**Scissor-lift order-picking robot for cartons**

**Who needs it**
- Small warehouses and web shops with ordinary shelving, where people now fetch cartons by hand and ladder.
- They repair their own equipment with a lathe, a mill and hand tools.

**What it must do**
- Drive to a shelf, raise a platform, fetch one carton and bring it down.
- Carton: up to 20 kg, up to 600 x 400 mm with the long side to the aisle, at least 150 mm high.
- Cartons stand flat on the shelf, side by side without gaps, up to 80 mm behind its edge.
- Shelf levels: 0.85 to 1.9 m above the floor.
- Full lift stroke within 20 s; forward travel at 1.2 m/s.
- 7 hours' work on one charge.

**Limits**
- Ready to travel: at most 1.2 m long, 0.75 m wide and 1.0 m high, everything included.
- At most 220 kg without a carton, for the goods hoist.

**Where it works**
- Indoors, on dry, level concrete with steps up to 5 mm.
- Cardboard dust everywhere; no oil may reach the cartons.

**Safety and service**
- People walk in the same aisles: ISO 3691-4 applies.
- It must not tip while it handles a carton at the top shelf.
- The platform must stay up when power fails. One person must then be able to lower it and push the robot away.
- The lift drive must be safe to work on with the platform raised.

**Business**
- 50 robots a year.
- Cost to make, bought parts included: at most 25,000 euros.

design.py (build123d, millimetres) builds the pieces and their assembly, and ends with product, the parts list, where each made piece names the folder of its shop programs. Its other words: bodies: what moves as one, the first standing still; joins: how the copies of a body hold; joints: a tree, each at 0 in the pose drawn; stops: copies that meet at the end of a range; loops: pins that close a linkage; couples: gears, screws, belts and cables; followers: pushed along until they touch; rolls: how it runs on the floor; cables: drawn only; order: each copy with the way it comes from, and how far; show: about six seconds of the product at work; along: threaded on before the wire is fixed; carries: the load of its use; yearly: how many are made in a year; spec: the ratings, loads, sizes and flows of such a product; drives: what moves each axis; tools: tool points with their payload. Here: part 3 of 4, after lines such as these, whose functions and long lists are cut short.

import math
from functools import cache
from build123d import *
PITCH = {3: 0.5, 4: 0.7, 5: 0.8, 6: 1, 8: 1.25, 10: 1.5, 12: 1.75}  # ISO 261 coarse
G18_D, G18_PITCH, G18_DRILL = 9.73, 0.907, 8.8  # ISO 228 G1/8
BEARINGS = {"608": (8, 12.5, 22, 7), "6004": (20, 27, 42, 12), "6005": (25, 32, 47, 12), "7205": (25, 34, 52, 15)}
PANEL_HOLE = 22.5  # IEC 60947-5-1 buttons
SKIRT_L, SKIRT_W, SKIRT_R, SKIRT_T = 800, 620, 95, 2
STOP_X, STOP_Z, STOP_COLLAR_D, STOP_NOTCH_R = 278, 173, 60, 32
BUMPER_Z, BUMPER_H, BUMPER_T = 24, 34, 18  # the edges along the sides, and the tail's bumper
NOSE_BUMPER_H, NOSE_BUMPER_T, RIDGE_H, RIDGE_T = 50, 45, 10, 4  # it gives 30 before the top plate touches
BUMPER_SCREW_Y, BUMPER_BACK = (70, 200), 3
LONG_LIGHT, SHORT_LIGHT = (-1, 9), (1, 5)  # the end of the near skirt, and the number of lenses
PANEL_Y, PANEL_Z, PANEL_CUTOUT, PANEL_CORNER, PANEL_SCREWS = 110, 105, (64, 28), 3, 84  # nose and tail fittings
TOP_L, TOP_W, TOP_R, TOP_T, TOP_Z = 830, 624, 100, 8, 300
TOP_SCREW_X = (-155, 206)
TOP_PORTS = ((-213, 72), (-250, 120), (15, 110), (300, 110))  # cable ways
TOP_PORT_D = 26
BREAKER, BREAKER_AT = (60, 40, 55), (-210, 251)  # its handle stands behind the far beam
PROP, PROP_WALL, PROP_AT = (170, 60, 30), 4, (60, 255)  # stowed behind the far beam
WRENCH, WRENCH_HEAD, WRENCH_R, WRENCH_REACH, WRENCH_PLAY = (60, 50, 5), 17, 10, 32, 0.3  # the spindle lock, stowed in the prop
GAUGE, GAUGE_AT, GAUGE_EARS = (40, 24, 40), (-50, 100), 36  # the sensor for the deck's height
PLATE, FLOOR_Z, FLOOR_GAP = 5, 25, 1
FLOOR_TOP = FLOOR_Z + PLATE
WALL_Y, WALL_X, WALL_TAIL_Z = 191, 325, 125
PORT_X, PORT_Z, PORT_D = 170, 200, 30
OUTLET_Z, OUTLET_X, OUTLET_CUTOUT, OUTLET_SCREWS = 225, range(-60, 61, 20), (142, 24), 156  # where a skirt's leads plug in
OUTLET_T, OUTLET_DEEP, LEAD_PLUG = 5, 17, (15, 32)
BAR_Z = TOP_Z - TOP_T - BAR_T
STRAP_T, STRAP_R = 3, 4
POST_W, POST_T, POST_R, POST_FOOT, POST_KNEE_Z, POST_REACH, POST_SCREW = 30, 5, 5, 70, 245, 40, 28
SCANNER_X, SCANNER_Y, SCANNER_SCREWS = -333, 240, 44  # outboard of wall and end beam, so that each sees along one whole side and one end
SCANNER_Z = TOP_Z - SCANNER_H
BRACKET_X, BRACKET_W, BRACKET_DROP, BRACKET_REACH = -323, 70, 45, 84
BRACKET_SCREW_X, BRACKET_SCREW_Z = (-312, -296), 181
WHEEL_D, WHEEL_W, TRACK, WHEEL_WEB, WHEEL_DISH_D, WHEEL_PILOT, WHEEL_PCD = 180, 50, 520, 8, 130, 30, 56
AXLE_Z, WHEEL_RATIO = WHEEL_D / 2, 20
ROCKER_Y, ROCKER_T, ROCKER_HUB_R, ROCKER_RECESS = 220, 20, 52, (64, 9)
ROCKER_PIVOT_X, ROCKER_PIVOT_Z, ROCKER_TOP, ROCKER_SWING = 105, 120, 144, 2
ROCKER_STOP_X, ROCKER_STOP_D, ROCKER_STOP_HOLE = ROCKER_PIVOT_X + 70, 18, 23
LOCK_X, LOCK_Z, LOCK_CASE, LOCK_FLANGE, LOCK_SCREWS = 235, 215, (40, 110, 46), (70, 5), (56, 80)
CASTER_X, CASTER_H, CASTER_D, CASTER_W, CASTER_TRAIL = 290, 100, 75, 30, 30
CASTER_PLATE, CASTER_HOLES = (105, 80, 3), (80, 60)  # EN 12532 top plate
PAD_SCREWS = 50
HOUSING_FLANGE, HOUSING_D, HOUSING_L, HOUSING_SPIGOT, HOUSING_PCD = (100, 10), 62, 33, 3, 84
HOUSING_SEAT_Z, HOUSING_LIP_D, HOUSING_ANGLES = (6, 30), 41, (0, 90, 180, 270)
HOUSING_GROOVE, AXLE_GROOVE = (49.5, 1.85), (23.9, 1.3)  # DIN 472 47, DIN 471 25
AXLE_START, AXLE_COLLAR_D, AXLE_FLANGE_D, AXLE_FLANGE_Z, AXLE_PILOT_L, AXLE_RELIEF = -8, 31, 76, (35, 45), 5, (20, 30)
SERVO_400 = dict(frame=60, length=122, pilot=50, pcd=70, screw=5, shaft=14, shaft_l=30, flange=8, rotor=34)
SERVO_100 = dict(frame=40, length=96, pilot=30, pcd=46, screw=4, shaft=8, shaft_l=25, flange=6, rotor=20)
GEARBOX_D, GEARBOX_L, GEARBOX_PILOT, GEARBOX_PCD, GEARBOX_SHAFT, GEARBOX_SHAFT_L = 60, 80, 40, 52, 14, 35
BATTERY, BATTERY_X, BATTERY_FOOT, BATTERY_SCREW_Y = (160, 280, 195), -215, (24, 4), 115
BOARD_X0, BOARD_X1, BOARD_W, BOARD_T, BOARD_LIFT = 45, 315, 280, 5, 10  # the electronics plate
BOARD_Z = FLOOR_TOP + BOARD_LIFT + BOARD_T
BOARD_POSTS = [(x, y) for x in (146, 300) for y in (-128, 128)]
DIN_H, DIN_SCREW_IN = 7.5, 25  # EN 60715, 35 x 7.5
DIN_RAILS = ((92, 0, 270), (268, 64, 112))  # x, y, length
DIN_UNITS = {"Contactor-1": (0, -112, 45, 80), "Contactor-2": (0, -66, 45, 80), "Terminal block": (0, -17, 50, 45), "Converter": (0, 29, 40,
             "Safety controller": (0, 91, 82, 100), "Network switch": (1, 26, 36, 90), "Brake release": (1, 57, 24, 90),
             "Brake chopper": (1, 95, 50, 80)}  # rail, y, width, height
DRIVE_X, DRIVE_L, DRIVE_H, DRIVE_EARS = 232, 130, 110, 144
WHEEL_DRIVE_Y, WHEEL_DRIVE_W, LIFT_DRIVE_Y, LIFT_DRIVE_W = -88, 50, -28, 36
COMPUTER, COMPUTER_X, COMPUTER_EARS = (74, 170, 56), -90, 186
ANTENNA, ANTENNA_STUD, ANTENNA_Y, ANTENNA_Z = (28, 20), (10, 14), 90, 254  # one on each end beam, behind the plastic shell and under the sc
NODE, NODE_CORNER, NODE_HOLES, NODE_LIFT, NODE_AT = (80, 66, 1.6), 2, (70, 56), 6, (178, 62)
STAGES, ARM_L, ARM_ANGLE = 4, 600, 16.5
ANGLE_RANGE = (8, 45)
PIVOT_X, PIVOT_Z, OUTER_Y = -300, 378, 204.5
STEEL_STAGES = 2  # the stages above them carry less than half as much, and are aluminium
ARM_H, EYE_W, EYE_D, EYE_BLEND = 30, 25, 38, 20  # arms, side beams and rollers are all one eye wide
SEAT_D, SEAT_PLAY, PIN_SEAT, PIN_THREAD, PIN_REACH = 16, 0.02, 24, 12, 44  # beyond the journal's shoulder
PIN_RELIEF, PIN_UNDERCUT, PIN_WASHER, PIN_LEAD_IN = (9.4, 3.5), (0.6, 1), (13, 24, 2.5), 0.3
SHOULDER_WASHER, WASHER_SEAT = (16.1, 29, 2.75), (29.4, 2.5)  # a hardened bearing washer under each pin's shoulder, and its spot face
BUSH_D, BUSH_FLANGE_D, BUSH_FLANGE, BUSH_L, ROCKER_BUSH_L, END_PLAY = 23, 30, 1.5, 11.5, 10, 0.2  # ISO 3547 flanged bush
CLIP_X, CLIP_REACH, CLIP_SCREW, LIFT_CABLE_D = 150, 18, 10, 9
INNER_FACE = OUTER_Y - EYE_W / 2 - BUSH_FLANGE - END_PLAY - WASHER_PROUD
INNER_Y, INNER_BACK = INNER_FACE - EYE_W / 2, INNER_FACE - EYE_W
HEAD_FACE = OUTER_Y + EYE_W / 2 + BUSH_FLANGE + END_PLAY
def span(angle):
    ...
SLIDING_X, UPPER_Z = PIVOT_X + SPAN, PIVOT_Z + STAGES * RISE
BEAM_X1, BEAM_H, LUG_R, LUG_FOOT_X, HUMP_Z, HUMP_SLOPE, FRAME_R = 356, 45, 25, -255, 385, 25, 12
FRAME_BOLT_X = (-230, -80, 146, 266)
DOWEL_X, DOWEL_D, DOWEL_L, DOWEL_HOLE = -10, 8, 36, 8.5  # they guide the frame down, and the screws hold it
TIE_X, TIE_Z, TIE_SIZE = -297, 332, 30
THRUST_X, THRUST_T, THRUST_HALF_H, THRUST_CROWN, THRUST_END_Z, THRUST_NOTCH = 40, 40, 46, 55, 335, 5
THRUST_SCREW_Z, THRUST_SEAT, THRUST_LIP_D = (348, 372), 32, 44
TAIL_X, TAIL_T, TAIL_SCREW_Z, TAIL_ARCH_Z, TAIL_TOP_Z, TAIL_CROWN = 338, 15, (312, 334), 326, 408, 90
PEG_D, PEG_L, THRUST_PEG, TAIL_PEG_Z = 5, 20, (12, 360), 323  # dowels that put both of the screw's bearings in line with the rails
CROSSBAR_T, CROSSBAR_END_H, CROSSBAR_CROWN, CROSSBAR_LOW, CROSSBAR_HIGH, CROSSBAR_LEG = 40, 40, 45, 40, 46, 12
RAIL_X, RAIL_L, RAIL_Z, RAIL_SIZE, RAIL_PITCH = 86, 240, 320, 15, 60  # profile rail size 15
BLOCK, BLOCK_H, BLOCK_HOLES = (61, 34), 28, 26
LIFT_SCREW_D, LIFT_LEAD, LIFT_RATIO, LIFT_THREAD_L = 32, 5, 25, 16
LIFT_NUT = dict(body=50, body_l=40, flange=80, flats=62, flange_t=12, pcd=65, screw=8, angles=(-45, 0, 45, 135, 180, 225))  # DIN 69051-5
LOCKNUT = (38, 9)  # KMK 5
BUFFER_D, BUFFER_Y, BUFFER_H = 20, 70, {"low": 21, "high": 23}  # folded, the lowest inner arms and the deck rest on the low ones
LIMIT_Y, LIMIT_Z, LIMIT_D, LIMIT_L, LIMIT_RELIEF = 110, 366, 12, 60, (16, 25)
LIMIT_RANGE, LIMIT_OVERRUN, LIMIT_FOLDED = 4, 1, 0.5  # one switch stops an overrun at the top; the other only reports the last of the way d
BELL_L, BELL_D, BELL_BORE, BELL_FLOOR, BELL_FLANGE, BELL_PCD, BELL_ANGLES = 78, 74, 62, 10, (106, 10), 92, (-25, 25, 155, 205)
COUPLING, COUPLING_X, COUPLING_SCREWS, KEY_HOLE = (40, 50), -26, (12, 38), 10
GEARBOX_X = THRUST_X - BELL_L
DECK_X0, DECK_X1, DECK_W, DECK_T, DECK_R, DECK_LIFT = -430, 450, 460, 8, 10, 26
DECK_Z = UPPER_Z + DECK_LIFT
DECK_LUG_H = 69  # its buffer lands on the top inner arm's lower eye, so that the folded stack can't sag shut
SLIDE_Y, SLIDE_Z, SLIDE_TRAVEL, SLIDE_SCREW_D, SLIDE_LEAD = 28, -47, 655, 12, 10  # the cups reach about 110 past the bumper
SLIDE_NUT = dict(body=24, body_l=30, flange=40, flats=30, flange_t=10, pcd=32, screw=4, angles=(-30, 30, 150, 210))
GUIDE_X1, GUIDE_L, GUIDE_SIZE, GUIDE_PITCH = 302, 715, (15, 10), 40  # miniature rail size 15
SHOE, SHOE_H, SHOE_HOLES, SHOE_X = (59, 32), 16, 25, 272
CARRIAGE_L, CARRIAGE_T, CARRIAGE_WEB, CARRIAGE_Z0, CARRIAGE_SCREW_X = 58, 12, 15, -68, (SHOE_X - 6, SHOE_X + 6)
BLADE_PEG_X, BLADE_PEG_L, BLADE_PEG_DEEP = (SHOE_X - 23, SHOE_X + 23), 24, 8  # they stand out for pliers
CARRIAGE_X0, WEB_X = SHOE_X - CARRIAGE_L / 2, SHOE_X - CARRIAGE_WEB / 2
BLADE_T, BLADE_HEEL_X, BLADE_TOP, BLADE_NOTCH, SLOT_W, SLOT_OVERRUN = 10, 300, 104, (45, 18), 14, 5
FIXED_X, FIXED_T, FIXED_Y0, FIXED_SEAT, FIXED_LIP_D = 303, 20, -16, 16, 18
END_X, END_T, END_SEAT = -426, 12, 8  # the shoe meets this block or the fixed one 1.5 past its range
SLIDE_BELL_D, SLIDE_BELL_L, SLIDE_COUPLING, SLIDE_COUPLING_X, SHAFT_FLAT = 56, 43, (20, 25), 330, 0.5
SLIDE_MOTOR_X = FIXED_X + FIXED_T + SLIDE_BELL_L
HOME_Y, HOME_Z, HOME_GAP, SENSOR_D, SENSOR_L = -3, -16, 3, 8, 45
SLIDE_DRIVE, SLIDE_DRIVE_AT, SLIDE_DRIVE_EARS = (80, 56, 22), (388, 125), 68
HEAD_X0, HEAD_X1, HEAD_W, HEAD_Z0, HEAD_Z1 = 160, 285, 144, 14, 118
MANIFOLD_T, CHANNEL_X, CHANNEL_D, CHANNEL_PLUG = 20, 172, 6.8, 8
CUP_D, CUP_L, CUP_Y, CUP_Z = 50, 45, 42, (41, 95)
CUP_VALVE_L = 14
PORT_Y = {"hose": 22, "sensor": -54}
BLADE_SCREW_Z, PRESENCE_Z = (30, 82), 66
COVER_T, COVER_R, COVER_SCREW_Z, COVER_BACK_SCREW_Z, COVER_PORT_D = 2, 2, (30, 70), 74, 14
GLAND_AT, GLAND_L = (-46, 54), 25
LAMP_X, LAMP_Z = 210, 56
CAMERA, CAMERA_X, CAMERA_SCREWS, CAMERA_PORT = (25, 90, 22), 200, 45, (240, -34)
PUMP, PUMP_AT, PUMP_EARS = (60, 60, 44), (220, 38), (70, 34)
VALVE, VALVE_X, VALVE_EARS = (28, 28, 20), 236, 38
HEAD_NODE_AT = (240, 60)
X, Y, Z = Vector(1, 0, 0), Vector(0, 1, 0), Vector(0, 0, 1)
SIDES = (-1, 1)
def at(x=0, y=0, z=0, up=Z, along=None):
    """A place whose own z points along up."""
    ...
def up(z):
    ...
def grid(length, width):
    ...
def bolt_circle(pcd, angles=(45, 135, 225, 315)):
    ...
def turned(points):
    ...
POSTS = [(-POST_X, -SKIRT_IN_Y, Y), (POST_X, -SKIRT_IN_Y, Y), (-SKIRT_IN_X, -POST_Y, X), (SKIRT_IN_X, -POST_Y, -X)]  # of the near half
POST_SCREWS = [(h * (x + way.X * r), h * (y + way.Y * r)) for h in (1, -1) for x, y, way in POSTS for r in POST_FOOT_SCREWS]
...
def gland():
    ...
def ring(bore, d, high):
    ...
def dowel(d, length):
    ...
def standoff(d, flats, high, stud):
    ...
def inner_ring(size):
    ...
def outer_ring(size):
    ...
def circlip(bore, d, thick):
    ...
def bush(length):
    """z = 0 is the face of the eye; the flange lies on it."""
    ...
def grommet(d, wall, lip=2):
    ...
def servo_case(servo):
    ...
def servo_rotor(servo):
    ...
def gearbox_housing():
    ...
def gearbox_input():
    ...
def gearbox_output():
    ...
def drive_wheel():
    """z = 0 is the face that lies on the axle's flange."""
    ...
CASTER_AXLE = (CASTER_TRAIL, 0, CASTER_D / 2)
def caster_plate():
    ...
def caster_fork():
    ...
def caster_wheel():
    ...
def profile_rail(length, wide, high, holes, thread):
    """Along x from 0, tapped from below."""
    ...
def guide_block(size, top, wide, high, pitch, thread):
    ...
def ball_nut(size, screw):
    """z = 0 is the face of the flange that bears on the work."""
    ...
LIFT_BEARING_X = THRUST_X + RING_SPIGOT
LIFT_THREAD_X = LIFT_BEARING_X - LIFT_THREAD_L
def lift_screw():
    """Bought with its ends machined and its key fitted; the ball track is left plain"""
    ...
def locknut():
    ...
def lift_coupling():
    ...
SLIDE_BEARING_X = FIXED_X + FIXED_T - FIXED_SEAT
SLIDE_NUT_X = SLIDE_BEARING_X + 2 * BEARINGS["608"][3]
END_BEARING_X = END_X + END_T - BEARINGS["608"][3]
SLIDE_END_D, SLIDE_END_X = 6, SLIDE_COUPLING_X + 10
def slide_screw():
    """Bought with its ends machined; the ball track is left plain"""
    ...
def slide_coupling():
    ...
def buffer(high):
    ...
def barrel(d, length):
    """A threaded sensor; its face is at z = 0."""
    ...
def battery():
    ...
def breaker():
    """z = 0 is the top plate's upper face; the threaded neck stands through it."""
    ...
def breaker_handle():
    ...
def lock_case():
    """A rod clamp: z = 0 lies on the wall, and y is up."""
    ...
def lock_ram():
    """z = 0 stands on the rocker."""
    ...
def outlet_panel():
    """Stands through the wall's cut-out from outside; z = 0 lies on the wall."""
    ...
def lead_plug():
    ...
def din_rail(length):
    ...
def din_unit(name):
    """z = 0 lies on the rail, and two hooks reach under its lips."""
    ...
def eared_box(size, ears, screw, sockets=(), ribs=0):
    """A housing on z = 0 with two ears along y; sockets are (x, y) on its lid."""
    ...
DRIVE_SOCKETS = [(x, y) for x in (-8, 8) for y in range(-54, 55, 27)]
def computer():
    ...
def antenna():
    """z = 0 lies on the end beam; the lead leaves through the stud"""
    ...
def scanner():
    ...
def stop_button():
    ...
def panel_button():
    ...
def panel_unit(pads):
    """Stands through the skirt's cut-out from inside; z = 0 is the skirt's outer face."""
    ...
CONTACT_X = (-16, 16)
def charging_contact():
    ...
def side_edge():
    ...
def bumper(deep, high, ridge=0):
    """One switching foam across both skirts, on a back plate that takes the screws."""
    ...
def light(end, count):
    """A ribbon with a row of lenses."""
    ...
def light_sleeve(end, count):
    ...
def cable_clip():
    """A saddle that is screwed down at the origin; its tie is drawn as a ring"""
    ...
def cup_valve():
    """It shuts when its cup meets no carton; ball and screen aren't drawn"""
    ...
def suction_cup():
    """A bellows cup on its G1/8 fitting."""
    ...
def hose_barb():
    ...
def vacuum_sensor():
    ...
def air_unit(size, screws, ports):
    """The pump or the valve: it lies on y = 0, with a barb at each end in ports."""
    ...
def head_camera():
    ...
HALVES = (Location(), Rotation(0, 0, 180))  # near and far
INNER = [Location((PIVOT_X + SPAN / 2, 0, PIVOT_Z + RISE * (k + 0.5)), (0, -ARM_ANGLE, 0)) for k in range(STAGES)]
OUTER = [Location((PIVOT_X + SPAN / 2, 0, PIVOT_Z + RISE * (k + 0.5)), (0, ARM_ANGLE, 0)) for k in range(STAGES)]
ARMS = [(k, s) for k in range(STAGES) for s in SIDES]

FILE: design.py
LOWER, UPPER = ARMS[:2 * STEEL_STAGES], ARMS[2 * STEEL_STAGES:]
SPACERS = [(k, e) for k in range(STAGES) for e in SIDES if (k, e) not in ((0, -1), (STAGES - 1, 1))]  # the motor and the slide pass there
DECK, HEAD = Location((0, 0, DECK_Z)), Location((0, 0, DECK_Z + DECK_T))
CASTERS = [Location((e * CASTER_X, s * ROCKER_Y, 0)) for e in SIDES for s in SIDES]
LOW_X, HIGH_X = (PIVOT_X + span(angle) for angle in ANGLE_RANGE)
LIMITS = (HIGH_X - CROSSBAR_T / 2 - LIMIT_RANGE - LIMIT_OVERRUN, LOW_X + CROSSBAR_T / 2 + LIMIT_RANGE - LIMIT_FOLDED)
LOW_BUFFERS = [*(at(THRUST_X + BUFFER_D / 2, s * INNER_Y, HUMP_Z) for s in SIDES), *(DECK * at(PIVOT_X, s * INNER_Y, -DECK_LUG_H, -Z) for s in SIDES)]
PANEL_AT = [h * on_end(1, -PANEL_Y, PANEL_Z) for h in HALVES]
BUTTON_AT = [h * on_end(-1, -PANEL_Y, PANEL_Z) for h in HALVES]
STOP_AT = [h * on_side(STOP_X, STOP_Z) for h in HALVES]
LAMP_AT = HEAD * at(LAMP_X, -HEAD_W / 2 - COVER_T, LAMP_Z, -Y)
NODES = (at(*NODE_AT, BOARD_Z, along=Y), HEAD * at(HEAD_NODE_AT[0], -BLADE_T / 2, HEAD_NODE_AT[1], -Y))
WHEEL_DRIVE_AT, LIFT_DRIVE_AT = (at(DRIVE_X, y, BOARD_Z, along=-Y) for y in (WHEEL_DRIVE_Y, LIFT_DRIVE_Y))
LIFT_MOTOR_AT = at(GEARBOX_X - GEARBOX_L, 0, PIVOT_Z, X, -Z)
SLIDE_MOTOR_AT = DECK * at(SLIDE_MOTOR_X, SLIDE_Y, SLIDE_Z, -X, Z)
CLIPS = [(INNER[k] * at(e * CLIP_X, INNER_Y, ARM_H / 2, along=X * -e) if k % 2 == 0 else OUTER[k] * at(e * CLIP_X, OUTER_Y + EYE_W / 2, 0, Y, X * -e))
         for k in range(STAGES) for e in SIDES] + [DECK * p for p in DECK_CLIPS]
COMPUTER_AT = at(COMPUTER_X, 0, FLOOR_TOP, along=-X)
ANTENNA_AT = [h * at(WALL_X, -ANTENNA_Y, ANTENNA_Z, X) for h in HALVES[::-1]]  # nose and tail
SCANNER_AT = [h * at(SCANNER_X, -SCANNER_Y, SCANNER_Z) for h in HALVES]
OUTLET_AT = [h * at(0, -WALL_OUT, OUTLET_Z, -Y) for h in HALVES]
LOCK_AT = [at(LOCK_X, s * WALL_OUT, LOCK_Z, Y * s, X * -s) for s in SIDES]
GLAND_PLACE = HEAD * at(HEAD_X1 + COVER_T, *GLAND_AT, X)


def axle(s, y):
    """On a wheel's axis, looking outward, with its own y upward."""
    return at(0, s * y, AXLE_Z, Y * s, X * -s)


def lift_axis(x, way=X):
    return at(x, 0, PIVOT_Z, way)


def slide_axis(x):
    return DECK * at(x, SLIDE_Y, SLIDE_Z, X)


def across(x, y, z, s):
    """On side s, looking outward."""
    return at(x, s * y, z, Y * s)


def eye_faces(x, y, z, s, wide=EYE_W):
    return [across(x, y + wide / 2, z, s), at(x, s * (y - wide / 2), z, Y * -s)]


def pin_places(y):
    """On the axis of each pivot pin, looking outward: those of the arms, the crossbar and the deck lugs."""
    return [*(INNER[k] * across(x, y, 0, s) for k, s in ARMS for x in ARM_HOLES),
            *(across(x, y, z, s) for x, z in ((SLIDING_X, PIVOT_Z), (PIVOT_X, UPPER_Z)) for s in SIDES)]


def nut_faces():
    """Where a pin comes out of an inner arm or a deck lug, looking inward."""
    return [*(INNER[k] * at(x, s * INNER_BACK, 0, Y * -s) for k, s in ARMS for x in ARM_HOLES), *(at(PIVOT_X, s * INNER_BACK, UPPER_Z, Y * -s) for s in SIDES)]


def spots(place, points, z=0, way=Z):
    return [place * at(*p, z, way) for p in points]


def screws(screw, places, sunk=0):
    return [place * up(-sunk) * screw for place in places]


if __name__ == "__main__":
    wall, end_beam, shelf, top_bar = make_chassis_wall(), make_end_beam(), make_caster_shelf(), make_top_bar()
    rocker_stop, rocker_boss, post = make_rocker_stop(), make_rocker_boss(), make_cover_post()
    bracket, skirt, shell, pad, board = make_scanner_bracket(), make_skirt(), make_shell(), make_caster_pad(), make_node_board()
    housing, stub_axle, rocker_pin = make_bearing_housing(), make_stub_axle(), make_rocker_pin()
    inner_arm, outer_arm, spacer, pin, pin_nut = make_inner_arm(), make_outer_arm(), make_arm_spacer(), make_pivot_pin(), prevailing_nut()
    roller, track, deck_lug, shim = make_roller(), make_roller_track(), make_deck_lug(), make_block_shim()
    motor, rotor, gearbox, gear_in, gear_out = servo_case(SERVO_400), servo_rotor(SERVO_400), gearbox_housing(), gearbox_input(), gearbox_output()
    wheel, swivel_plate, fork, caster, long_bush, short_bush = drive_wheel(), caster_plate(), caster_fork(), caster_wheel(), bush(BUSH_L), bush(ROCKER_BUSH_L)

    rail = profile_rail(RAIL_L, RAIL_SIZE, RAIL_SIZE, [x - RAIL_X for x in RAIL_SCREW_X], 5)
    block = guide_block(BLOCK, BLOCK_H, RAIL_SIZE, RAIL_SIZE, BLOCK_HOLES, 4)
    guide = profile_rail(GUIDE_L, *GUIDE_SIZE, [x - GUIDE_X1 + GUIDE_L for x in GUIDE_HOLE_X], 4)
    edge, long_sleeve, short_sleeve, stop, button, laser = side_edge(), light_sleeve(*LONG_LIGHT), light_sleeve(*SHORT_LIGHT), stop_button(), panel_button(), scanner()
    lock, ram, outlet, plug, clinch, flow_valve = lock_case(), lock_ram(), outlet_panel(), lead_plug(), clinch_nut(), cup_valve()
    peg, blade_peg, dome = dowel(PEG_D, PEG_L), dowel(PEG_D, BLADE_PEG_L), antenna()
    wall_grommet, top_grommet = grommet(PORT_D, PLATE), grommet(TOP_PORT_D, TOP_T)
    plate_post, node_post, clip, cup, contactor = standoff(5, 8, BOARD_LIFT, 6), standoff(3, 5.5, NODE_LIFT, 5), cable_clip(), suction_cup(), din_unit("Contactor-1")
    tie_bolt, frame_dowel, limit, sensor = hex_bolt(10, 45, 16, 6.4), dowel(DOWEL_D, DOWEL_L), barrel(LIMIT_D, LIMIT_L), barrel(SENSOR_D, SENSOR_L)
    low_buffer, high_buffer, bore_clip, shaft_clip = buffer(BUFFER_H["low"]), buffer(BUFFER_H["high"]), circlip(43, HOUSING_GROOVE[0], 1.75), circlip(AXLE_GROOVE[0], 30, 1.2)
    din = lambda name: at(DIN_RAILS[DIN_UNITS[name][0]][0], DIN_UNITS[name][1], BOARD_Z + DIN_H)
    assembly = Compound(children=[
        # chassis
        up(FLOOR_Z) * make_chassis_floor(),  # Chassis floor-1
        *[at(y=s * WALL_Y) * wall for s in SIDES],  # Chassis wall
        *[h * at(WALL_X - PLATE / 2) * end_beam for h in HALVES[::-1]],  # End beam
        *[c * up(CASTER_H) * shelf for c in CASTERS[:2]],  # Caster shelf
        *[at(0, s * OUTER_Y, BAR_Z) * top_bar for s in SIDES],  # Top bar
        *[across(ROCKER_STOP_X, WALL_IN, ROCKER_PIVOT_Z, s) * rocker_stop for s in SIDES],  # Rocker stop
        *[h * at(x, y, along=way) * post for h in HALVES for x, y, way in POSTS],  # Cover post
        *screws(cap_screw(5, 10), [at(*p, FLOOR_TOP + POST_T) for p in POST_SCREWS]),  # Post screw
        *[across(ROCKER_PIVOT_X, BOSS_FACE, ROCKER_PIVOT_Z, s) * rocker_boss for s in SIDES],  # Rocker boss
        *[across(e * PORT_X, WALL_Y, PORT_Z, s) * wall_grommet for s in SIDES for e in SIDES],  # Wall grommet
        # running gear
        at(y=-ROCKER_Y) * make_near_rocker(),  # Near rocker-1
        at(y=ROCKER_Y) * make_rocker(),  # Far rocker-1
        *[p * short_bush for s in SIDES for p in eye_faces(ROCKER_PIVOT_X, ROCKER_Y, ROCKER_PIVOT_Z, s, ROCKER_T)],  # Rocker bush
        *[across(ROCKER_PIVOT_X, ROCKER_OUT + BUSH_FLANGE + END_PLAY, ROCKER_PIVOT_Z, s) * rocker_pin for s in SIDES],  # Rocker pin
        *[across(ROCKER_PIVOT_X, BOSS_FACE - WASHER_SEAT[1], ROCKER_PIVOT_Z, s) * ring(*SHOULDER_WASHER) for s in SIDES],  # Boss washer
        *[p * lock for p in LOCK_AT],  # Rocker lock
        *[at(LOCK_X, s * ROCKER_Y, ROCKER_TOP) * ram for s in SIDES],  # Lock ram
        *screws(cap_screw(5, 10), [p for place in LOCK_AT for p in spots(place, grid(*LOCK_SCREWS), LOCK_FLANGE[1])]),  # Lock screw
        *[axle(s, ROCKER_IN) * gearbox for s in SIDES],  # Wheel gearbox
        *[axle(s, ROCKER_IN) * gear_in for s in SIDES],  # Wheel gearbox input
        *[axle(s, ROCKER_IN) * gear_out for s in SIDES],  # Wheel gearbox output
        *[axle(s, ROCKER_IN - GEARBOX_L) * motor for s in SIDES],  # Wheel motor
        *[axle(s, ROCKER_IN - GEARBOX_L) * rotor for s in SIDES],  # Wheel motor rotor
        *screws(cap_screw(5, 20), [p for s in SIDES for p in spots(axle(s, ROCKER_OUT - ROCKER_RECESS[1]), bolt_circle(GEARBOX_PCD))]),  # Gearbox screw
        *screws(cap_screw(5, 20), spots(lift_axis(GEARBOX_X + BELL_FLOOR), bolt_circle(GEARBOX_PCD))),  # Gearbox screw
        *screws(cap_screw(5, 16), [p for m in (*(axle(s, ROCKER_IN - GEARBOX_L) for s in SIDES), LIFT_MOTOR_AT)
                                   for p in spots(m, bolt_circle(SERVO_400["pcd"]), -SERVO_400["flange"], -Z)]),  # Motor screw
        *[axle(s, ROCKER_OUT) * housing for s in SIDES],  # Bearing housing
        *screws(cap_screw(6, 30), [p for s in SIDES for p in spots(axle(s, ROCKER_IN), bolt_circle(HOUSING_PCD, HOUSING_ANGLES), way=-Z)]),  # Housing screw
        *[axle(s, ROCKER_OUT + HOUSING_SEAT_Z[1] - k * BEARINGS["6005"][3]) * outer_ring("6005") for s in SIDES for k in (1, 2)],  # Wheel bearing outer
        *[axle(s, ROCKER_OUT + HOUSING_SEAT_Z[1] - k * BEARINGS["6005"][3]) * inner_ring("6005") for s in SIDES for k in (1, 2)],  # Wheel bearing inner
        *[axle(s, ROCKER_OUT + HOUSING_SEAT_Z[0] - 1.75) * bore_clip for s in SIDES],  # Housing circlip
        *[axle(s, ROCKER_OUT + HOUSING_SEAT_Z[0] - 1.2) * shaft_clip for s in SIDES],  # Axle circlip
        *[axle(s, ROCKER_OUT) * stub_axle for s in SIDES],  # Stub axle
        *[axle(s, ROCKER_OUT + AXLE_FLANGE_Z[1]) * wheel for s in SIDES],  # Drive wheel
        *screws(cap_screw(8, 16), [p for s in SIDES for p in spots(axle(s, ROCKER_OUT + AXLE_FLANGE_Z[1]), bolt_circle(WHEEL_PCD), WHEEL_WEB)]),  # Wheel screw
        *[c * up(CASTER_H) * pad for c in CASTERS[2:]],  # Caster pad
        *screws(flat_screw(8, 25), [c * at(e * PAD_SCREWS / 2, 0, CASTER_H, -Z) for c in CASTERS[2:] for e in SIDES]),  # Pad screw
        *[c * swivel_plate for c in CASTERS],  # Caster plate
        *[c * fork for c in CASTERS],  # Caster fork
        *[c * at(*CASTER_AXLE, Y) * caster for c in CASTERS],  # Caster wheel
        *screws(cap_screw(8, 12), [p for c in CASTERS for p in spots(c, CASTER_SCREWS, CASTER_H - CASTER_PLATE[2], -Z)]),  # Caster screw
        # electrics of the base
        at(BATTERY_X, 0, FLOOR_TOP) * battery(),  # Battery-1
        *screws(cap_screw(6, 10), [at(*p, FLOOR_TOP + BATTERY_FOOT[1]) for p in BATTERY_SCREWS]),  # Battery screw
        *[at(*p, FLOOR_TOP) * plate_post for p in BOARD_POSTS],  # Plate standoff
        up(BOARD_Z) * make_electronics_plate(),  # Electronics plate-1
        *screws(cap_screw(5, 12), [at(*p, BOARD_Z) for p in BOARD_POSTS]),  # Plate screw
        at(*DIN_RAILS[0][:2], BOARD_Z) * din_rail(DIN_RAILS[0][2]),  # Mounting rail-1
        at(*DIN_RAILS[1][:2], BOARD_Z) * din_rail(DIN_RAILS[1][2]),  # Short rail-1
        *screws(button_screw(4, 6), [at(*p, BOARD_Z + 1) for p in DIN_SCREWS]),  # Mounting rail screw
        at(*BREAKER_AT, TOP_Z) * breaker(),  # Breaker-1
        at(*BREAKER_AT, TOP_Z) * breaker_handle(),  # Breaker handle-1
        *[din(f"Contactor-{k}") * contactor for k in (1, 2)],  # Contactor
        din("Terminal block") * din_unit("Terminal block"),  # Terminal block-1
        din("Converter") * din_unit("Converter"),  # Converter-1
        din("Safety controller") * din_unit("Safety controller"),  # Safety controller-1
        din("Network switch") * din_unit("Network switch"),  # Network switch-1
        din("Brake release") * din_unit("Brake release"),  # Brake release-1
        din("Brake chopper") * din_unit("Brake chopper"),  # Brake chopper-1
        WHEEL_DRIVE_AT * eared_box((WHEEL_DRIVE_W, DRIVE_L, DRIVE_H), DRIVE_EARS, 4, DRIVE_SOCKETS, 13),  # Wheel drive-1
        LIFT_DRIVE_AT * eared_box((LIFT_DRIVE_W, DRIVE_L, DRIVE_H), DRIVE_EARS, 4, DRIVE_SOCKETS, 13),  # Lift drive-1
        COMPUTER_AT * computer(),  # Computer-1
        *[p * dome for p in ANTENNA_AT],  # Antenna
        *[p * at(z=-PLATE, up=-Z) * nut(ANTENNA_STUD[0], 16, 5) for p in ANTENNA_AT],  # Antenna nut
        DECK * at(*SLIDE_DRIVE_AT, 0, -Z) * eared_box(SLIDE_DRIVE, SLIDE_DRIVE_EARS, 4),  # Slide drive-1
        at(*GAUGE_AT, TOP_Z) * eared_box(GAUGE, GAUGE_EARS, 4, [(0, 0)]),  # Height sensor-1
        *screws(cap_screw(4, 10), [at(*p, BOARD_Z + 3) for p in DRIVE_SCREWS] + [at(*p, FLOOR_TOP + 3) for p in COMPUTER_SCREWS]
                + spots(DECK, SLIDE_DRIVE_SCREWS, -3, -Z) + [at(*p, TOP_Z + 3) for p in GAUGE_SCREWS]),  # Housing foot screw
        *[p * node_post for n in NODES for p in spots(n, NODE_SCREWS)],  # Board standoff
        *[n * up(NODE_LIFT) * board for n in NODES],  # Node board
        *screws(cap_screw(3, 6), [p for n in NODES for p in spots(n, NODE_SCREWS, NODE_LIFT + NODE[2])]),  # Board screw
        *[h * at(BRACKET_X, -WALL_OUT, SCANNER_Z, along=-Y) * bracket for h in HALVES],  # Scanner bracket
        *[p * laser for p in SCANNER_AT],  # Scanner
        *screws(cap_screw(4, 10), [p * at(0, e * SCANNER_SCREWS / 2, -STRAP_T, -Z) for p in SCANNER_AT for e in SIDES]),  # Scanner screw
        *screws(cap_screw(5, 8), [h * across(x, WALL_OUT + STRAP_T, BRACKET_SCREW_Z, -1) for h in HALVES for x in BRACKET_SCREW_X]),  # Bracket screw
        *[p * outlet for p in OUTLET_AT],  # Socket panel
        *screws(cap_screw(4, 10), [p * at(e * OUTLET_SCREWS / 2, 0, OUTLET_T) for p in OUTLET_AT for e in SIDES]),  # Socket panel screw
        *[p * at(x, 0, OUTLET_T) * plug for p in OUTLET_AT for x in OUTLET_X],  # Lead plug
        # covers
        *[h * skirt for h in HALVES],  # Skirt
        *screws(button_screw(5, 8), [h * p for h in HALVES for p in SKIRT_SCREWS]),  # Skirt screw
        *[h * edge for h in HALVES],  # Safety edge
        HALVES[1] * bumper(NOSE_BUMPER_T, NOSE_BUMPER_H, RIDGE_T),  # Nose bumper-1
        bumper(BUMPER_T, BUMPER_H),  # Tail bumper-1
        *[h * p * at(z=-SKIRT_T, up=-Z) * clinch for h in HALVES for p in BUMPER_FIXINGS],  # Bumper nut
        *screws(button_screw(5, 10), [h * p * up(BUMPER_BACK) for h in HALVES for p in BUMPER_FIXINGS]),  # Bumper screw
        *[h * light(*LONG_LIGHT) for h in HALVES],  # Long light
        *[h * long_sleeve for h in HALVES],  # Long light sleeve
        *[h * light(*SHORT_LIGHT) for h in HALVES],  # Short light
        *[h * short_sleeve for h in HALVES],  # Short light sleeve
        *[p * ring(PANEL_HOLE, STOP_COLLAR_D, 1) for p in STOP_AT],  # Stop collar
        *[p * up(1) * stop for p in STOP_AT],  # Stop button
        BUTTON_AT[0] * button,  # Reset button-1
        BUTTON_AT[1] * button,  # Key switch-1
        *[p * up(-SKIRT_T - 5) * nut(22, 26, 5) for p in (*STOP_AT, *BUTTON_AT, LAMP_AT)],  # Button nut
        PANEL_AT[0] * panel_unit(CONTACT_X),  # Charging block-1
        *[PANEL_AT[0] * at(x) * charging_contact() for x in CONTACT_X],  # Charging contact
        PANEL_AT[1] * panel_unit((-20, 0, 20)),  # Obstacle camera-1
        *screws(button_screw(4, 10), [h * p for h in HALVES for p in PANEL_FIXINGS]),  # Panel screw
        *[h * shell for h in HALVES],  # Shell
        *[h * p * ring(5.3, 10, 1) for h in HALVES for p in SHELL_SCREWS],  # Shell washer
        *screws(hex_bolt(5, 10, 8, 3.5), [h * p * up(1) for h in HALVES for p in SHELL_SCREWS]),  # Shell screw
        up(TOP_Z) * make_top_plate(),  # Top plate-1
        *screws(flat_screw(6, 20), [at(x, s * OUTER_Y, TOP_Z) for s in SIDES for x in TOP_SCREW_X]),  # Top plate screw
        *[at(*p, TOP_Z - TOP_T / 2) * top_grommet for p in TOP_PORTS],  # Top grommet
        at(*PROP_AT, TOP_Z) * make_service_prop(),  # Service prop-1
        at(*PROP_AT, TOP_Z + PROP_WALL) * at(-WRENCH_REACH) * make_spindle_lock(),  # Spindle lock-1
        at(*PROP_AT, TOP_Z + PROP_WALL + WRENCH[2]) * cap_screw(6, 16),  # Prop screw-1
        # lower frame and lift drive
        at(y=-OUTER_Y) * make_near_side_beam(),  # Near beam-1
        at(y=OUTER_Y) * make_side_beam(),  # Far beam-1
        *[at(DOWEL_X, s * OUTER_Y, BAR_Z) * frame_dowel for s in SIDES],  # Frame dowel
        *screws(cap_screw(10, 55), [at(x, s * OUTER_Y, BEAM_TOP) for s in SIDES for x in FRAME_BOLT_X], 11),  # Frame screw
        at(TIE_X, 0, TIE_Z) * make_tie_bar(),  # Tie bar-1
        *[across(TIE_X, OUTER_Y + EYE_W / 2, TIE_Z, s) * ring(10.5, 20, 2) for s in SIDES],  # Tie washer
        *[across(TIE_X, OUTER_Y + EYE_W / 2 + 2, TIE_Z, s) * tie_bolt for s in SIDES],  # Tie bolt
        at(THRUST_X) * make_thrust_beam(),  # Thrust beam-1
        *screws(cap_screw(8, 25), [across(THRUST_MID, OUTER_Y + EYE_W / 2, z, s) for s in SIDES for z in THRUST_SCREW_Z], 9),  # Thrust beam screw
        at(TAIL_X) * make_tail_beam(),  # Tail beam-1
        *screws(cap_screw(6, 30), [across(TAIL_MID, OUTER_Y + EYE_W / 2, z, s) for s in SIDES for z in TAIL_SCREW_Z], 7),  # Tail beam screw
        *[across(x, y - PEG_L / 2, z, s) * peg for x, y, z in PEGS for s in SIDES],  # Beam dowel
        *[at(RAIL_X, s * RAIL_Y, RAIL_Z, Y * -s) * rail for s in SIDES],  # Lift rail
        *screws(cap_screw(5, 25), [across(x, OUTER_Y + EYE_W / 2, RAIL_Z, s) for s in SIDES for x in RAIL_SCREW_X], 6),  # Lift rail screw
        *[at(SLIDING_X, s * RAIL_Y, RAIL_Z, Y * -s) * block for s in SIDES],  # Lift block
        *[across(SLIDING_X, LEG_OUT, RAIL_Z, s) * shim for s in SIDES],  # Block shim
        *screws(cap_screw(4, 18), [p for s in SIDES for p in spots(at(SLIDING_X, s * LEG_IN, RAIL_Z, Y * -s), grid(BLOCK_HOLES, BLOCK_HOLES))]),  # Lift block screw
        at(SLIDING_X, 0, PIVOT_Z) * make_crossbar(),  # Crossbar-1
        lift_axis(SLIDING_X + CROSSBAR_T / 2, -X) * ball_nut(LIFT_NUT, LIFT_SCREW_D),  # Lift nut-1
        *screws(cap_screw(8, 25), spots(lift_axis(SLIDING_X + CROSSBAR_T / 2, -X), bolt_circle(LIFT_NUT["pcd"], LIFT_NUT["angles"]), -LIFT_NUT["flange_t"], -Z)),  # Lift nut screw
        lift_axis(0) * lift_screw(),  # Lift spindle-1
        *[lift_axis(LIFT_BEARING_X + k * BEARINGS["7205"][3]) * outer_ring("7205") for k in (1, 0)],  # Thrust bearing outer
        *[lift_axis(LIFT_BEARING_X + k * BEARINGS["7205"][3]) * inner_ring("7205") for k in (1, 0)],  # Thrust bearing inner
        lift_axis(TAIL_X) * outer_ring("6004"),  # Tail bearing outer-1
        lift_axis(TAIL_X) * inner_ring("6004"),  # Tail bearing inner-1
        lift_axis(LIFT_BEARING_X, -X) * locknut(),  # Lift locknut-1
        lift_axis(THRUST_X) * make_bearing_ring(),  # Bearing ring-1
        lift_axis(COUPLING_X) * lift_coupling(),  # Lift coupling-1
        *[at(COUPLING_X + x, 0, PIVOT_Z + GEARBOX_SHAFT / 2 + 10) * set_screw(5, 10) for x in COUPLING_SCREWS],  # Lift set screw
        lift_axis(THRUST_X) * make_lift_bell(),  # Lift bell-1
        *screws(cap_screw(6, 20), spots(lift_axis(THRUST_X), bolt_circle(BELL_PCD, BELL_ANGLES), -BELL_FLANGE[1], -Z)),  # Bell screw
        lift_axis(GEARBOX_X) * gearbox,  # Lift gearbox-1
        lift_axis(GEARBOX_X) * gear_in,  # Lift gearbox input-1
        lift_axis(GEARBOX_X) * gear_out,  # Lift gearbox output-1
        LIFT_MOTOR_AT * motor,  # Lift motor-1
        lift_axis(GEARBOX_X - GEARBOX_L) * rotor,  # Lift motor rotor-1
        *[p * low_buffer for p in LOW_BUFFERS],  # Low buffer
        *[at(THRUST_X1, s * BUFFER_Y, PIVOT_Z, X) * high_buffer for s in SIDES],  # High buffer
        *[at(x, LIMIT_Y, LIMIT_Z, way) * limit for x, way in zip(LIMITS, (X, -X))],  # Limit switch
        *[at(x, LIMIT_Y, LIMIT_Z, X) * nut(LIMIT_D, 18, 6) for x in (THRUST_X1, TAIL_X + TAIL_T)],  # Limit switch nut
        # scissor
        *[INNER[k] * at(y=s * INNER_Y, along=X * s) * inner_arm for k, s in LOWER],  # Inner arm
        *[INNER[k] * at(y=s * INNER_Y, along=X * s) * inner_arm for k, s in UPPER],  # Upper inner arm
        *[OUTER[k] * at(y=s * OUTER_Y, along=X * s) * outer_arm for k, s in LOWER],  # Outer arm
        *[OUTER[k] * at(y=s * OUTER_Y, along=X * s) * outer_arm for k, s in UPPER],  # Upper outer arm
        *[INNER[k] * at(e * SPACER_X, up=Y) * spacer for k, e in SPACERS],  # Arm spacer
        *screws(cap_screw(8, 30), [INNER[k] * across(e * SPACER_X, INNER_FACE, 0, s) for k, e in SPACERS for s in SIDES], 9),  # Spacer screw
        *[OUTER[k] * p * long_bush for k, s in ARMS for x in ARM_HOLES for p in eye_faces(x, OUTER_Y, 0, s)],  # Arm bush
        *[p * pin for p in pin_places(HEAD_FACE)],  # Pivot pin
        *[p * ring(*SHOULDER_WASHER) for p in pin_places(INNER_FACE - WASHER_SEAT[1])],  # Shoulder washer
        *[p * ring(*PIN_WASHER) for p in nut_faces()],  # Pin washer
        *[p * up(PIN_WASHER[2]) * pin_nut for p in nut_faces()],  # Pin nut
        *[p * long_bush for s in SIDES for p in eye_faces(PIVOT_X, OUTER_Y, PIVOT_Z, s)],  # Beam bush
        *[across(SLIDING_X, OUTER_Y + EYE_W / 2, UPPER_Z, s) * roller for s in SIDES],  # Roller
        *[p * long_bush for s in SIDES for p in eye_faces(SLIDING_X, OUTER_Y, UPPER_Z, s)],  # Roller bush
        *[p * clip for p in CLIPS],  # Cable clip
        *screws(cap_screw(4, 10), [p * up(3) for p in CLIPS]),  # Clip screw
        # deck and slide
        DECK * make_deck(),  # Deck-1
        *[DECK * at(y=s * OUTER_Y) * track for s in SIDES],  # Roller track
        *[DECK * at(PIVOT_X, s * INNER_Y, along=X * s) * deck_lug for s in SIDES],  # Deck lug
        *screws(flat_screw(6, 20), spots(DECK, DECK_SCREWS, DECK_T)),  # Deck screw
        DECK * at(GUIDE_X1 - GUIDE_L, SLIDE_Y, 0, -Z) * guide,  # Slide rail-1
        *screws(flat_screw(4, 14), [DECK * at(x, SLIDE_Y, DECK_T - head_sunk(x, 4)) for x in GUIDE_SCREW_X]),  # Slide rail screw
        DECK * at(SHOE_X, SLIDE_Y, 0, -Z) * guide_block(SHOE, SHOE_H, *GUIDE_SIZE, SHOE_HOLES, 3),  # Slide block-1
        DECK * make_carriage(),  # Carriage-1
        *screws(cap_screw(3, 16), spots(DECK * at(SHOE_X, SLIDE_Y), grid(SHOE_HOLES, SHOE_HOLES), -SHOE_H - CARRIAGE_T, -Z)),  # Carriage screw
        slide_axis(WEB_X) * ball_nut(SLIDE_NUT, SLIDE_SCREW_D),  # Slide nut-1
        *screws(cap_screw(4, 18), [DECK * at(WEB_X - SLIDE_NUT["flange_t"], y, z, -X) for y, z in SLIDE_NUT_SCREWS]),  # Slide nut screw
        slide_axis(0) * slide_screw(),  # Slide spindle-1
        DECK * at(FIXED_X) * make_slide_bearing_block(),  # Slide bearing block-1
        DECK * at(END_X) * make_slide_end_block(),  # Slide end block-1
        *screws(flat_screw(5, 20), [DECK * at(x, y, DECK_T - head_sunk(x, 5)) for x, y in HANGER_SCREWS_AT]),  # Hanger screw

        *[slide_axis(x) * outer_ring("608") for x in (SLIDE_BEARING_X, SLIDE_NUT_X - BEARINGS["608"][3], END_BEARING_X)],  # Slide bearing outer
        *[slide_axis(x) * inner_ring("608") for x in (SLIDE_BEARING_X, SLIDE_NUT_X - BEARINGS["608"][3], END_BEARING_X)],  # Slide bearing inner
        slide_axis(SLIDE_NUT_X) * turned([(8, 0), (12, 0), (12, 1), (14, 1), (14, 5), (8, 5)]),  # Slide locknut-1
        slide_axis(SLIDE_COUPLING_X) * slide_coupling(),  # Slide coupling-1
        *[DECK * at(x, SLIDE_Y, SLIDE_Z - d / 2 + SHAFT_FLAT - 5, -Z) * set_screw(3, 5) for x, d in zip(SLIDE_SET_X, (SLIDE_END_D, SERVO_100["shaft"]))],  # Slide set screw
        slide_axis(FIXED_X + FIXED_T) * make_slide_bell(),  # Slide bell-1
        SLIDE_MOTOR_AT * servo_case(SERVO_100),  # Slide motor-1
        SLIDE_MOTOR_AT * servo_rotor(SERVO_100),  # Slide motor rotor-1
        *screws(cap_screw(4, 60), spots(slide_axis(SLIDE_MOTOR_X + SERVO_100["flange"]), bolt_circle(SERVO_100["pcd"], MOTOR_CORNERS))),  # Slide motor screw
        DECK * at(BLADE_HEEL_X + HOME_GAP, HOME_Y, HOME_Z, -X) * sensor,  # Home switch-1
        # head
        HEAD * make_blade(),  # Blade-1
        *screws(cap_screw(5, 20), [DECK * across(x, BLADE_T / 2, CARRIAGE_SCREW_Z, -1) for x in CARRIAGE_SCREW_X]),  # Blade screw
        *[DECK * at(x, BLADE_T / 2 + BLADE_PEG_DEEP, CARRIAGE_SCREW_Z, -Y) * blade_peg for x in BLADE_PEG_X],  # Blade dowel
        HEAD * make_manifold(),  # Manifold-1
        *screws(cap_screw(5, 25), [HEAD * at(HEAD_X0, 0, z, -X) for z in BLADE_SCREW_Z], 6),  # Manifold screw
        *screws(set_screw(CHANNEL_PLUG, 8), [HEAD * p for p in CHANNEL_MOUTHS], 0.5),  # Channel plug
        *[HEAD * at(HEAD_X0, y, z, -X) * flow_valve for y, z in CUPS],  # Cup valve
        *[HEAD * at(HEAD_X0 - CUP_VALVE_L, y, z, -X) * cup for y, z in CUPS],  # Suction cup
        HEAD * at(MANIFOLD_BACK, PORT_Y["hose"], CUP_Z[1], X) * hose_barb(),  # Hose barb-1
        HEAD * at(MANIFOLD_BACK, PORT_Y["sensor"], CUP_Z[1], X) * vacuum_sensor(),  # Vacuum sensor-1
        HEAD * at(HEAD_X0 - 4, 0, PRESENCE_Z, -X) * sensor,  # Carton sensor-1
        *[p * nut(SENSOR_D, 13, 4) for p in (DECK * at(FIXED_X + FIXED_T, HOME_Y, HOME_Z, X), HEAD * at(MANIFOLD_BACK, 0, PRESENCE_Z, X))],  # Sensor nut
        HEAD * at(PUMP_AT[0], BLADE_T / 2, PUMP_AT[1]) * air_unit(PUMP, [(x - PUMP_AT[0], z - PUMP_AT[1]) for x, z in PUMP_SCREWS], [1]),  # Vacuum pump-1
        HEAD * at(VALVE_X, BLADE_T / 2, CUP_Z[1]) * air_unit(VALVE, [(x - VALVE_X, z - CUP_Z[1]) for x, z in VALVE_SCREWS], SIDES),  # Release valve-1
        *screws(cap_screw(3, 8), [HEAD * at(x, BLADE_T / 2 + 2, z, Y) for x, z in PUMP_SCREWS + VALVE_SCREWS]),  # Pump screw
        HEAD * make_head_cover(),  # Head cover-1
        *screws(button_screw(4, 8), [HEAD * p for p in COVER_SCREWS]),  # Cover screw
        LAMP_AT * button,  # Status lamp-1
        HEAD * at(CAMERA_X, 0, HEAD_Z1 + COVER_T) * head_camera(),  # Carton camera-1
        *screws(button_screw(3, 6), [HEAD * at(CAMERA_X, s * CAMERA_SCREWS / 2, HEAD_Z1, -Z) for s in SIDES]),  # Camera screw
        HEAD * at(*CAMERA_PORT, HEAD_Z1 + COVER_T / 2) * grommet(COVER_PORT_D, COVER_T, 1.2),  # Cover grommet-1
        GLAND_PLACE * gland(),  # Loop gland-1
        GLAND_PLACE * at(z=-COVER_T, up=-Z) * nut(16, 24, 8),  # Gland nut-1
    ])


# ================================================================ product
STEEL, STRONG, ALLOY, SHAFT = "mild steel S235", "structural steel S355", "aluminium 6061-T6", "alloy steel 42CrMo4"
RACE, BRASS = "bearing steel 100Cr6", "brass C360"


def n(piece, *numbers):
    return [f"{piece}-{k}" for k in numbers or (1,)]


def run(piece, count, group=0):
    """The copies of one group, where a piece comes in groups of count."""
    return n(piece, *range(group * count + 1, (group + 1) * count + 1))


def firsts(*pieces, k=1):
    return [f"{piece}-{k}" for piece in pieces]


def made(material, finish, *names, folder=None):
    return {name: {"folder": folder or name.lower().replace(" ", "_"), "material": material, "finish": finish} for name in names}


def bought(what, finish, grams, material=STEEL, **more):
    return {"bought": what, "finish": finish, "material": material, "grams": grams, **more}


def thread(d, start, end, male=False, pitch=None):
    return {"male": male, "d": d, "pitch": pitch or PITCH[d], "from": list(start), "to": list(end)}


def threads(d, points, z0, z1):
    return [thread(d, (*p, z0), (*p, z1)) for p in points]


def gear_unit(name, ratio):
    what, taps = f"planetary gearbox {ratio}:1, size 60, 44 N m, sealed, keyed at both ends", threads(5, bolt_circle(GEARBOX_PCD), 0, -12)
    return {name: bought(what, "aluminium", 800, ALLOY, threads=taps + threads(5, bolt_circle(SERVO_400["pcd"]), -GEARBOX_L, 12 - GEARBOX_L)),
            f"{name} input": bought(what, "steel", 130, SHAFT), f"{name} output": bought(what, "steel", 170, SHAFT)}


def servo_unit(name, what, grams):
    return {name: bought(what, "black paint", grams[0], ALLOY), f"{name} rotor": bought(what, "steel", grams[1], "steel C45")}


BLACK, BLACK_SCREW = "#1b1b1d paint", "blackened steel"
MOTOR_400 = "servo motor 48 V 400 W, 1.27 N m, 3000 rpm, with 24 V brake and absolute encoder"
CASTER_UNIT = f"swivel caster {CASTER_D} mm, polyurethane, 150 kg"
LIFT_GUIDE, SLIDE_GUIDE = f"profile rail guide size 15, {RAIL_L} long, tapped from below", f"miniature rail guide size 15, {GUIDE_L} long, tapped from below"
LIFT_SET, SLIDE_SET = f"ball screw {LIFT_SCREW_D} x {LIFT_LEAD} with flange nut, safety thread and wipers", f"ball screw {SLIDE_SCREW_D} x {SLIDE_LEAD} with flange nut"
CHARGER, PANEL_THREAD = "charging contact block 60 V 20 A", [thread(22, (0, 0, 0), (0, 0, -14), True, 1.5)]
PANEL_TAPS = threads(4, [(s * PANEL_SCREWS / 2, 0) for s in SIDES], -SKIRT_T, -SKIRT_T - 8)
BUFFER_STUD = [thread(6, (0, 0, 0), (0, 0, -10), True)]
SENSOR_THREAD = [thread(SENSOR_D, (0, 0, 0), (0, 0, -SENSOR_L), True, 1)]
pin_thread = lambda eye: [thread(PIN_THREAD, (0, 0, -pin_journal(eye) - PIN_SEAT - PIN_RELIEF[1]), (0, 0, -pin_journal(eye) - PIN_REACH), True)]
LOCK_UNIT = "rod clamp 16 mm with its rod, spring-applied brake that holds 1200 N, released by 24 V 8 W, 10 mm stroke, 10 N follower spring, state switch"
LONG_UNIT, SHORT_UNIT = "LED light strip 24 V 3 W in a black silicone sleeve, 335 long", "LED light strip 24 V 2 W in a black silicone sleeve, 190 long"
BUSH_UNIT = "flanged bush 20 x 23 x {}, steel-backed PTFE fabric, 140 MPa oscillating"
G18_STUD = thread(G18_D, (0, 0, 0), (0, 0, -7), True, G18_PITCH)

pieces = {
    **made(STEEL, BLACK, "Chassis floor", "Chassis wall", "End beam", "Caster shelf", "Top bar", "Rocker stop", "Cover post", "Scanner bracket"),
    **made(STEEL, "zinc steel", "Caster pad"),
    **made(STRONG, "zinc steel", "Spindle lock"),
    **made("steel DC01", "#262626 paint", "Skirt"),
    **made("ABS", "#2f6fc4 plastic", "Shell"),
    **made(ALLOY, "#2b2b2b paint", "Top plate"),
    **made(ALLOY, "#1d1d1f anodised aluminium", "Near beam", "Far beam", "Tie bar", "Lift bell", "Slide bell", "Slide bearing block", "Slide end block", "Carriage"),
    **made(ALLOY, "aluminium", "Near rocker", "Far rocker", "Electronics plate", "Tail beam", "Blade", "Manifold"),
    **made(ALLOY, "#6b6660 anodised aluminium", "Deck"),
    **made("aluminium 5052-H32", "#5a5c5e paint", "Head cover"),
    **made("steel C45", "blackened steel", "Bearing housing", "Stub axle", "Thrust beam", "Crossbar", "Bearing ring", "Roller track", "Deck lug"),
    **made(STRONG, BLACK, "Inner arm", "Outer arm", "Rocker boss"),
    **made(ALLOY, BLACK, "Upper inner arm", "Upper outer arm"),
    **made(ALLOY, "#1d1d1f anodised aluminium", "Arm spacer", "Service prop"),
    **made("stainless steel 304", "steel", "Block shim"),
    **made(SHAFT, "zinc steel", "Pivot pin", "Rocker pin", "Roller"),
    **made("FR4", "green", "Node board"),
    **gear_unit("Wheel gearbox", WHEEL_RATIO), **gear_unit("Lift gearbox", LIFT_RATIO),
    **servo_unit("Wheel motor", MOTOR_400, (1350, 350)), **servo_unit("Lift motor", MOTOR_400, (1350, 350)),
    **servo_unit("Slide motor", "servo motor 48 V 100 W, 0.32 N m, 3000 rpm, with encoder", (400, 100)),
    "Drive wheel": bought(f"drive wheel {WHEEL_D} x {WHEEL_W}, polyurethane on aluminium", "dark grey plastic", 1900, ALLOY),
    "Caster plate": bought(CASTER_UNIT, "zinc steel", 330), "Caster fork": bought(CASTER_UNIT, "zinc steel", 300),
    "Caster wheel": bought(CASTER_UNIT, "dark grey plastic", 170, "PA6"),
    **{f"{name} bearing {part}": {"bought": f"BEARING {size}"} for name, size in (("Wheel", 6005), ("Tail", 6004), ("Slide", 608)) for part in ("outer", "inner")},
    "Thrust bearing outer": bought("angular contact bearing 7205 B, sealed", "steel", 85, RACE),
    "Thrust bearing inner": bought("angular contact bearing 7205 B, sealed", "steel", 45, RACE),
    "Housing circlip": bought("circlip DIN 472 47", BLACK_SCREW, 6, "spring steel", flexible=True),
    "Axle circlip": bought("circlip DIN 471 25", BLACK_SCREW, 2, "spring steel", flexible=True),
    **{name: bought(BUSH_UNIT.format(BUSH_L), "steel", 12) for name in ("Arm bush", "Beam bush", "Roller bush")},
    "Rocker bush": bought(BUSH_UNIT.format(ROCKER_BUSH_L), "steel", 11),
    **{name: bought("bearing washer 16 x 29 x 2.75, hardened and ground", "steel", 10, RACE) for name in ("Shoulder washer", "Boss washer")},
    "Rocker lock": bought(LOCK_UNIT, "black paint", 520, ALLOY), "Lock ram": bought(LOCK_UNIT, "steel", 130, SHAFT),
    "Lift rail": bought(LIFT_GUIDE, "steel", 350, RACE, threads=threads(5, [(x - RAIL_X, 0) for x in RAIL_SCREW_X], 0, 8)),
    "Lift block": bought(LIFT_GUIDE, "steel", 180, RACE, threads=threads(4, grid(BLOCK_HOLES, BLOCK_HOLES), BLOCK_H, BLOCK_H - 6)),
    "Slide rail": bought(SLIDE_GUIDE, "steel", 750, RACE, threads=threads(4, [(x - GUIDE_X1 + GUIDE_L, 0) for x in GUIDE_HOLE_X], 0, 8)),
    "Slide block": bought(SLIDE_GUIDE, "steel", 92, RACE, threads=threads(3, grid(SHOE_HOLES, SHOE_HOLES), SHOE_H, SHOE_H - 5)),
    "Lift spindle": bought(LIFT_SET, "steel", 1950, "hardened shaft steel", threads=[thread(25, (0, 0, LIFT_THREAD_X), (0, 0, LIFT_BEARING_X), True, 1.5)]),
    "Lift nut": bought(LIFT_SET, "steel", 640, RACE),
    "Slide spindle": bought(SLIDE_SET, "steel", 640, "hardened shaft steel", threads=[thread(8, (0, 0, SLIDE_COUPLING_X - 1), (0, 0, SLIDE_NUT_X), True, 1)]),
    "Slide nut": bought(SLIDE_SET, "steel", 140, RACE),
    "Lift locknut": bought("shaft locknut KMK 5, M25 x 1.5, with locking insert", "steel", 30, threads=[thread(25, (0, 0, 0), (0, 0, LOCKNUT[1]), pitch=1.5)]),
    "Slide locknut": bought("shaft locknut M8 x 1, self-locking", BLACK_SCREW, 4, threads=[thread(8, (0, 0, 0), (0, 0, 5), pitch=1)]),
    "Lift coupling": bought("jaw coupling 40 x 50, bores 14 with keyways, 21 N m", "aluminium", 150, ALLOY,
                            threads=[thread(5, (0, COUPLING[0] / 2, z), (0, GEARBOX_SHAFT / 2, z)) for z in COUPLING_SCREWS]),
    "Slide coupling": bought("beam coupling 20 x 25, bores 6 and 8", "aluminium", 18, ALLOY,
                             threads=[thread(3, (0, -SLIDE_COUPLING[0] / 2, x - SLIDE_COUPLING_X), (0, -3, x - SLIDE_COUPLING_X)) for x in SLIDE_SET_X]),
    **{f"{end.title()} buffer": bought(f"polyurethane buffer {BUFFER_D} x {high}, 90 Shore A, with M6 stud", "black rubber", 14, "TPU", threads=BUFFER_STUD) for end, high in BUFFER_H.items()},
    "Limit switch": bought(f"inductive safety switch M12 x 1, {LIMIT_RANGE} mm range, two channels, 24 V", "chrome", 30, BRASS, threads=[thread(LIMIT_D, (0, 0, 0), (0, 0, -LIMIT_L), True, 1)]),
    "Home switch": bought("inductive switch M8 x 1, 4 mm range on all metals, 24 V", "chrome", 12, BRASS, threads=SENSOR_THREAD),
    "Carton sensor": bought("diffuse light sensor M8 x 1, 24 V", "chrome", 12, BRASS, threads=SENSOR_THREAD),
    "Battery": bought("battery pack LiFePO4 48 V 25 Ah, 60 A, with protection board, thermistor and a fused, switched charging input", "dark grey paint", 12500),
    "Mounting rail": bought("mounting rail EN 60715 35 x 7.5", "zinc steel", 85), "Short rail": bought("mounting rail EN 60715 35 x 7.5, cut short", "zinc steel", 35),
    "Breaker": bought("DC circuit breaker and isolator 63 A, rotary, with M22 neck", "dark grey plastic", 190, "PA6", threads=[thread(22, (0, 0, 0), (0, 0, 10), True, 1.5)]),
    "Breaker handle": bought("rotary handle for an M22 neck, lockable", "black plastic", 35, "PA6", threads=[thread(22, (0, 0, 0), (0, 0, 12), pitch=1.5)]),
    "Contactor": bought("DC contactor 48 V 65 A, 24 V coil, with mirror contact and rail clip", "light grey plastic", 480, "PA6"),
    "Terminal block": bought("fused distribution block 80 A, with through terminals for 24 V, CAN, STO and Ethernet, and rail clip", "grey plastic", 190, "PA6"),
    "Converter": bought("DC converter 48 V to 24 V 10 A with input fuse and rail clip", "aluminium", 620, ALLOY),
    "Safety controller": bought("safety controller 24 V, two channels, with speed monitor, Ethernet and rail clip", "yellow plastic", 490, "PC"),
    "Network switch": bought("Ethernet switch 24 V, 8 ports, with PoE and rail clip", "dark grey paint", 320, ALLOY),
    "Brake release": bought("brake release relay 24 V, two outputs of 1 A, with its own backup cell and rail clip", "grey plastic", 210, "PA6"),
    "Brake chopper": bought("brake chopper 56 V with 500 J resistor, fused precharge relay with 22 ohm, bus-ready contact and rail clip", "aluminium", 380, ALLOY),
    "Height sensor": bought("laser distance sensor 24 V, 0.2 to 2.5 m, within 1 mm, SSI output", "black plastic", 70, "PC"),
    "Socket panel": bought("feed-through panel with 7 keyed sockets M12", "black plastic", 140, "PA6-GF30",
                           threads=[thread(12, (x, 0, OUTLET_T), (x, 0, OUTLET_T - 10), pitch=1) for x in OUTLET_X]),
    "Lead plug": bought("keyed plug M12, coded for signal, Ethernet or 2 x 16 A a pole", "black plastic", 14, "PA6", threads=[thread(12, (0, 0, 0), (0, 0, -8), True, 1)]),
    "Wheel drive": bought("two-axis servo drive 48 V, 2 x 25 A peak, with STO, safe brake and encoder outputs, CAN", "black paint", 900, ALLOY),
    "Lift drive": bought("servo drive 48 V, 30 A peak, with STO, safe brake output, dynamic brake, second encoder input, CAN", "black paint", 550, ALLOY),
    "Slide drive": bought("servo drive 48 V, 10 A peak, with STO and feed-through for 24 V, CAN and Ethernet", "black paint", 150, ALLOY),
    "Computer": bought("fanless computer 24 V 25 W with Wi-Fi, Ethernet, two CAN ports and gyroscope", "dark grey paint", 1100, ALLOY),
    "Antenna": bought("Wi-Fi dome antenna 2.4 and 5 GHz, M10 x 1 stud, with coaxial lead and RP-SMA plug", "black plastic", 30, "ASA",
                      threads=[thread(ANTENNA_STUD[0], (0, 0, 0), (0, 0, -ANTENNA_STUD[1]), True, 1)]),
    "Antenna nut": {"bought": "ISO4035 M10x1"},
    "Scanner": bought("safety laser scanner 270 degrees, 3 m, 24 V 4 W, with switched fields, reference contour, two output pairs and Ethernet", "black plastic", 300, "PC",
                      threads=threads(4, [(0, s * SCANNER_SCREWS / 2) for s in SIDES], 0, 8)),
    "Safety edge": bought(f"safety edge {BUMPER_H} x {BUMPER_T}, hollow, self-adhesive, two channels", "#1c1c1c rubber", 270, "rubber EPDM"),
    "Nose bumper": bought(f"safety bumper {NOSE_BUMPER_H} x {NOSE_BUMPER_T}, skinned foam on a back plate, two channels", "#1c1c1c rubber", 650, "rubber EPDM"),
    "Tail bumper": bought(f"safety bumper {BUMPER_H} x {BUMPER_T}, skinned foam on a back plate, two channels", "#1c1c1c rubber", 350, "rubber EPDM"),
    "Long light": bought(LONG_UNIT, "#3fe0c8 plastic", 12, "silicone"), "Long light sleeve": bought(LONG_UNIT, "#1c1c1c rubber", 25, "silicone"),
    "Short light": bought(SHORT_UNIT, "#3fe0c8 plastic", 7, "silicone"), "Short light sleeve": bought(SHORT_UNIT, "#1c1c1c rubber", 14, "silicone"),
    "Stop button": bought("emergency stop button 22 mm, two normally closed contacts", "#d8501a plastic", 55, "PA6", threads=PANEL_THREAD),
    "Stop collar": bought("emergency stop legend ring 60", "#f0dc8c plastic", 3, "PVC"),
    "Reset button": bought("push button 22 mm, 24 V", "blue plastic", 25, "PA6", threads=PANEL_THREAD),
    "Key switch": bought("key switch 22 mm, 24 V: stop, run, and a sprung place each for the wheel brakes and the lift brake", "chrome", 45, BRASS, threads=PANEL_THREAD),
    "Status lamp": bought("panel lamp 22 mm, LED 24 V", "white plastic", 18, "PC", threads=PANEL_THREAD),
    "Button nut": bought("panel nut M22 x 1.5", "black plastic", 2, "PA6", threads=[thread(22, (0, 0, 0), (0, 0, 5), pitch=1.5)]),
    "Charging block": bought(CHARGER, "black plastic", 90, "PA6-GF30", threads=PANEL_TAPS), "Charging contact": bought(CHARGER, "copper", 13, "copper"),
    "Obstacle camera": bought("safety depth camera 90 degrees, 3 W, with power over Ethernet and an output pair, panel mounting", "black plastic", 110, "PC", threads=PANEL_TAPS),
    "Carton camera": bought("depth camera 3 W with power over Ethernet", "#77797c paint", 75, ALLOY, threads=threads(3, [(0, s * CAMERA_SCREWS / 2) for s in SIDES], 0, 6)),
    "Suction cup": bought(f"bellows suction cup {CUP_D} with G1/8 fitting and sealing washer", "#dcdcd6 rubber", 26, "silicone", threads=[G18_STUD]),
    "Cup valve": bought("vacuum flow valve G1/8, self-closing, with dust screen", "aluminium", 7, ALLOY,
                        threads=[G18_STUD, thread(G18_D, (0, 0, CUP_VALVE_L), (0, 0, CUP_VALVE_L - 8), pitch=G18_PITCH)]),
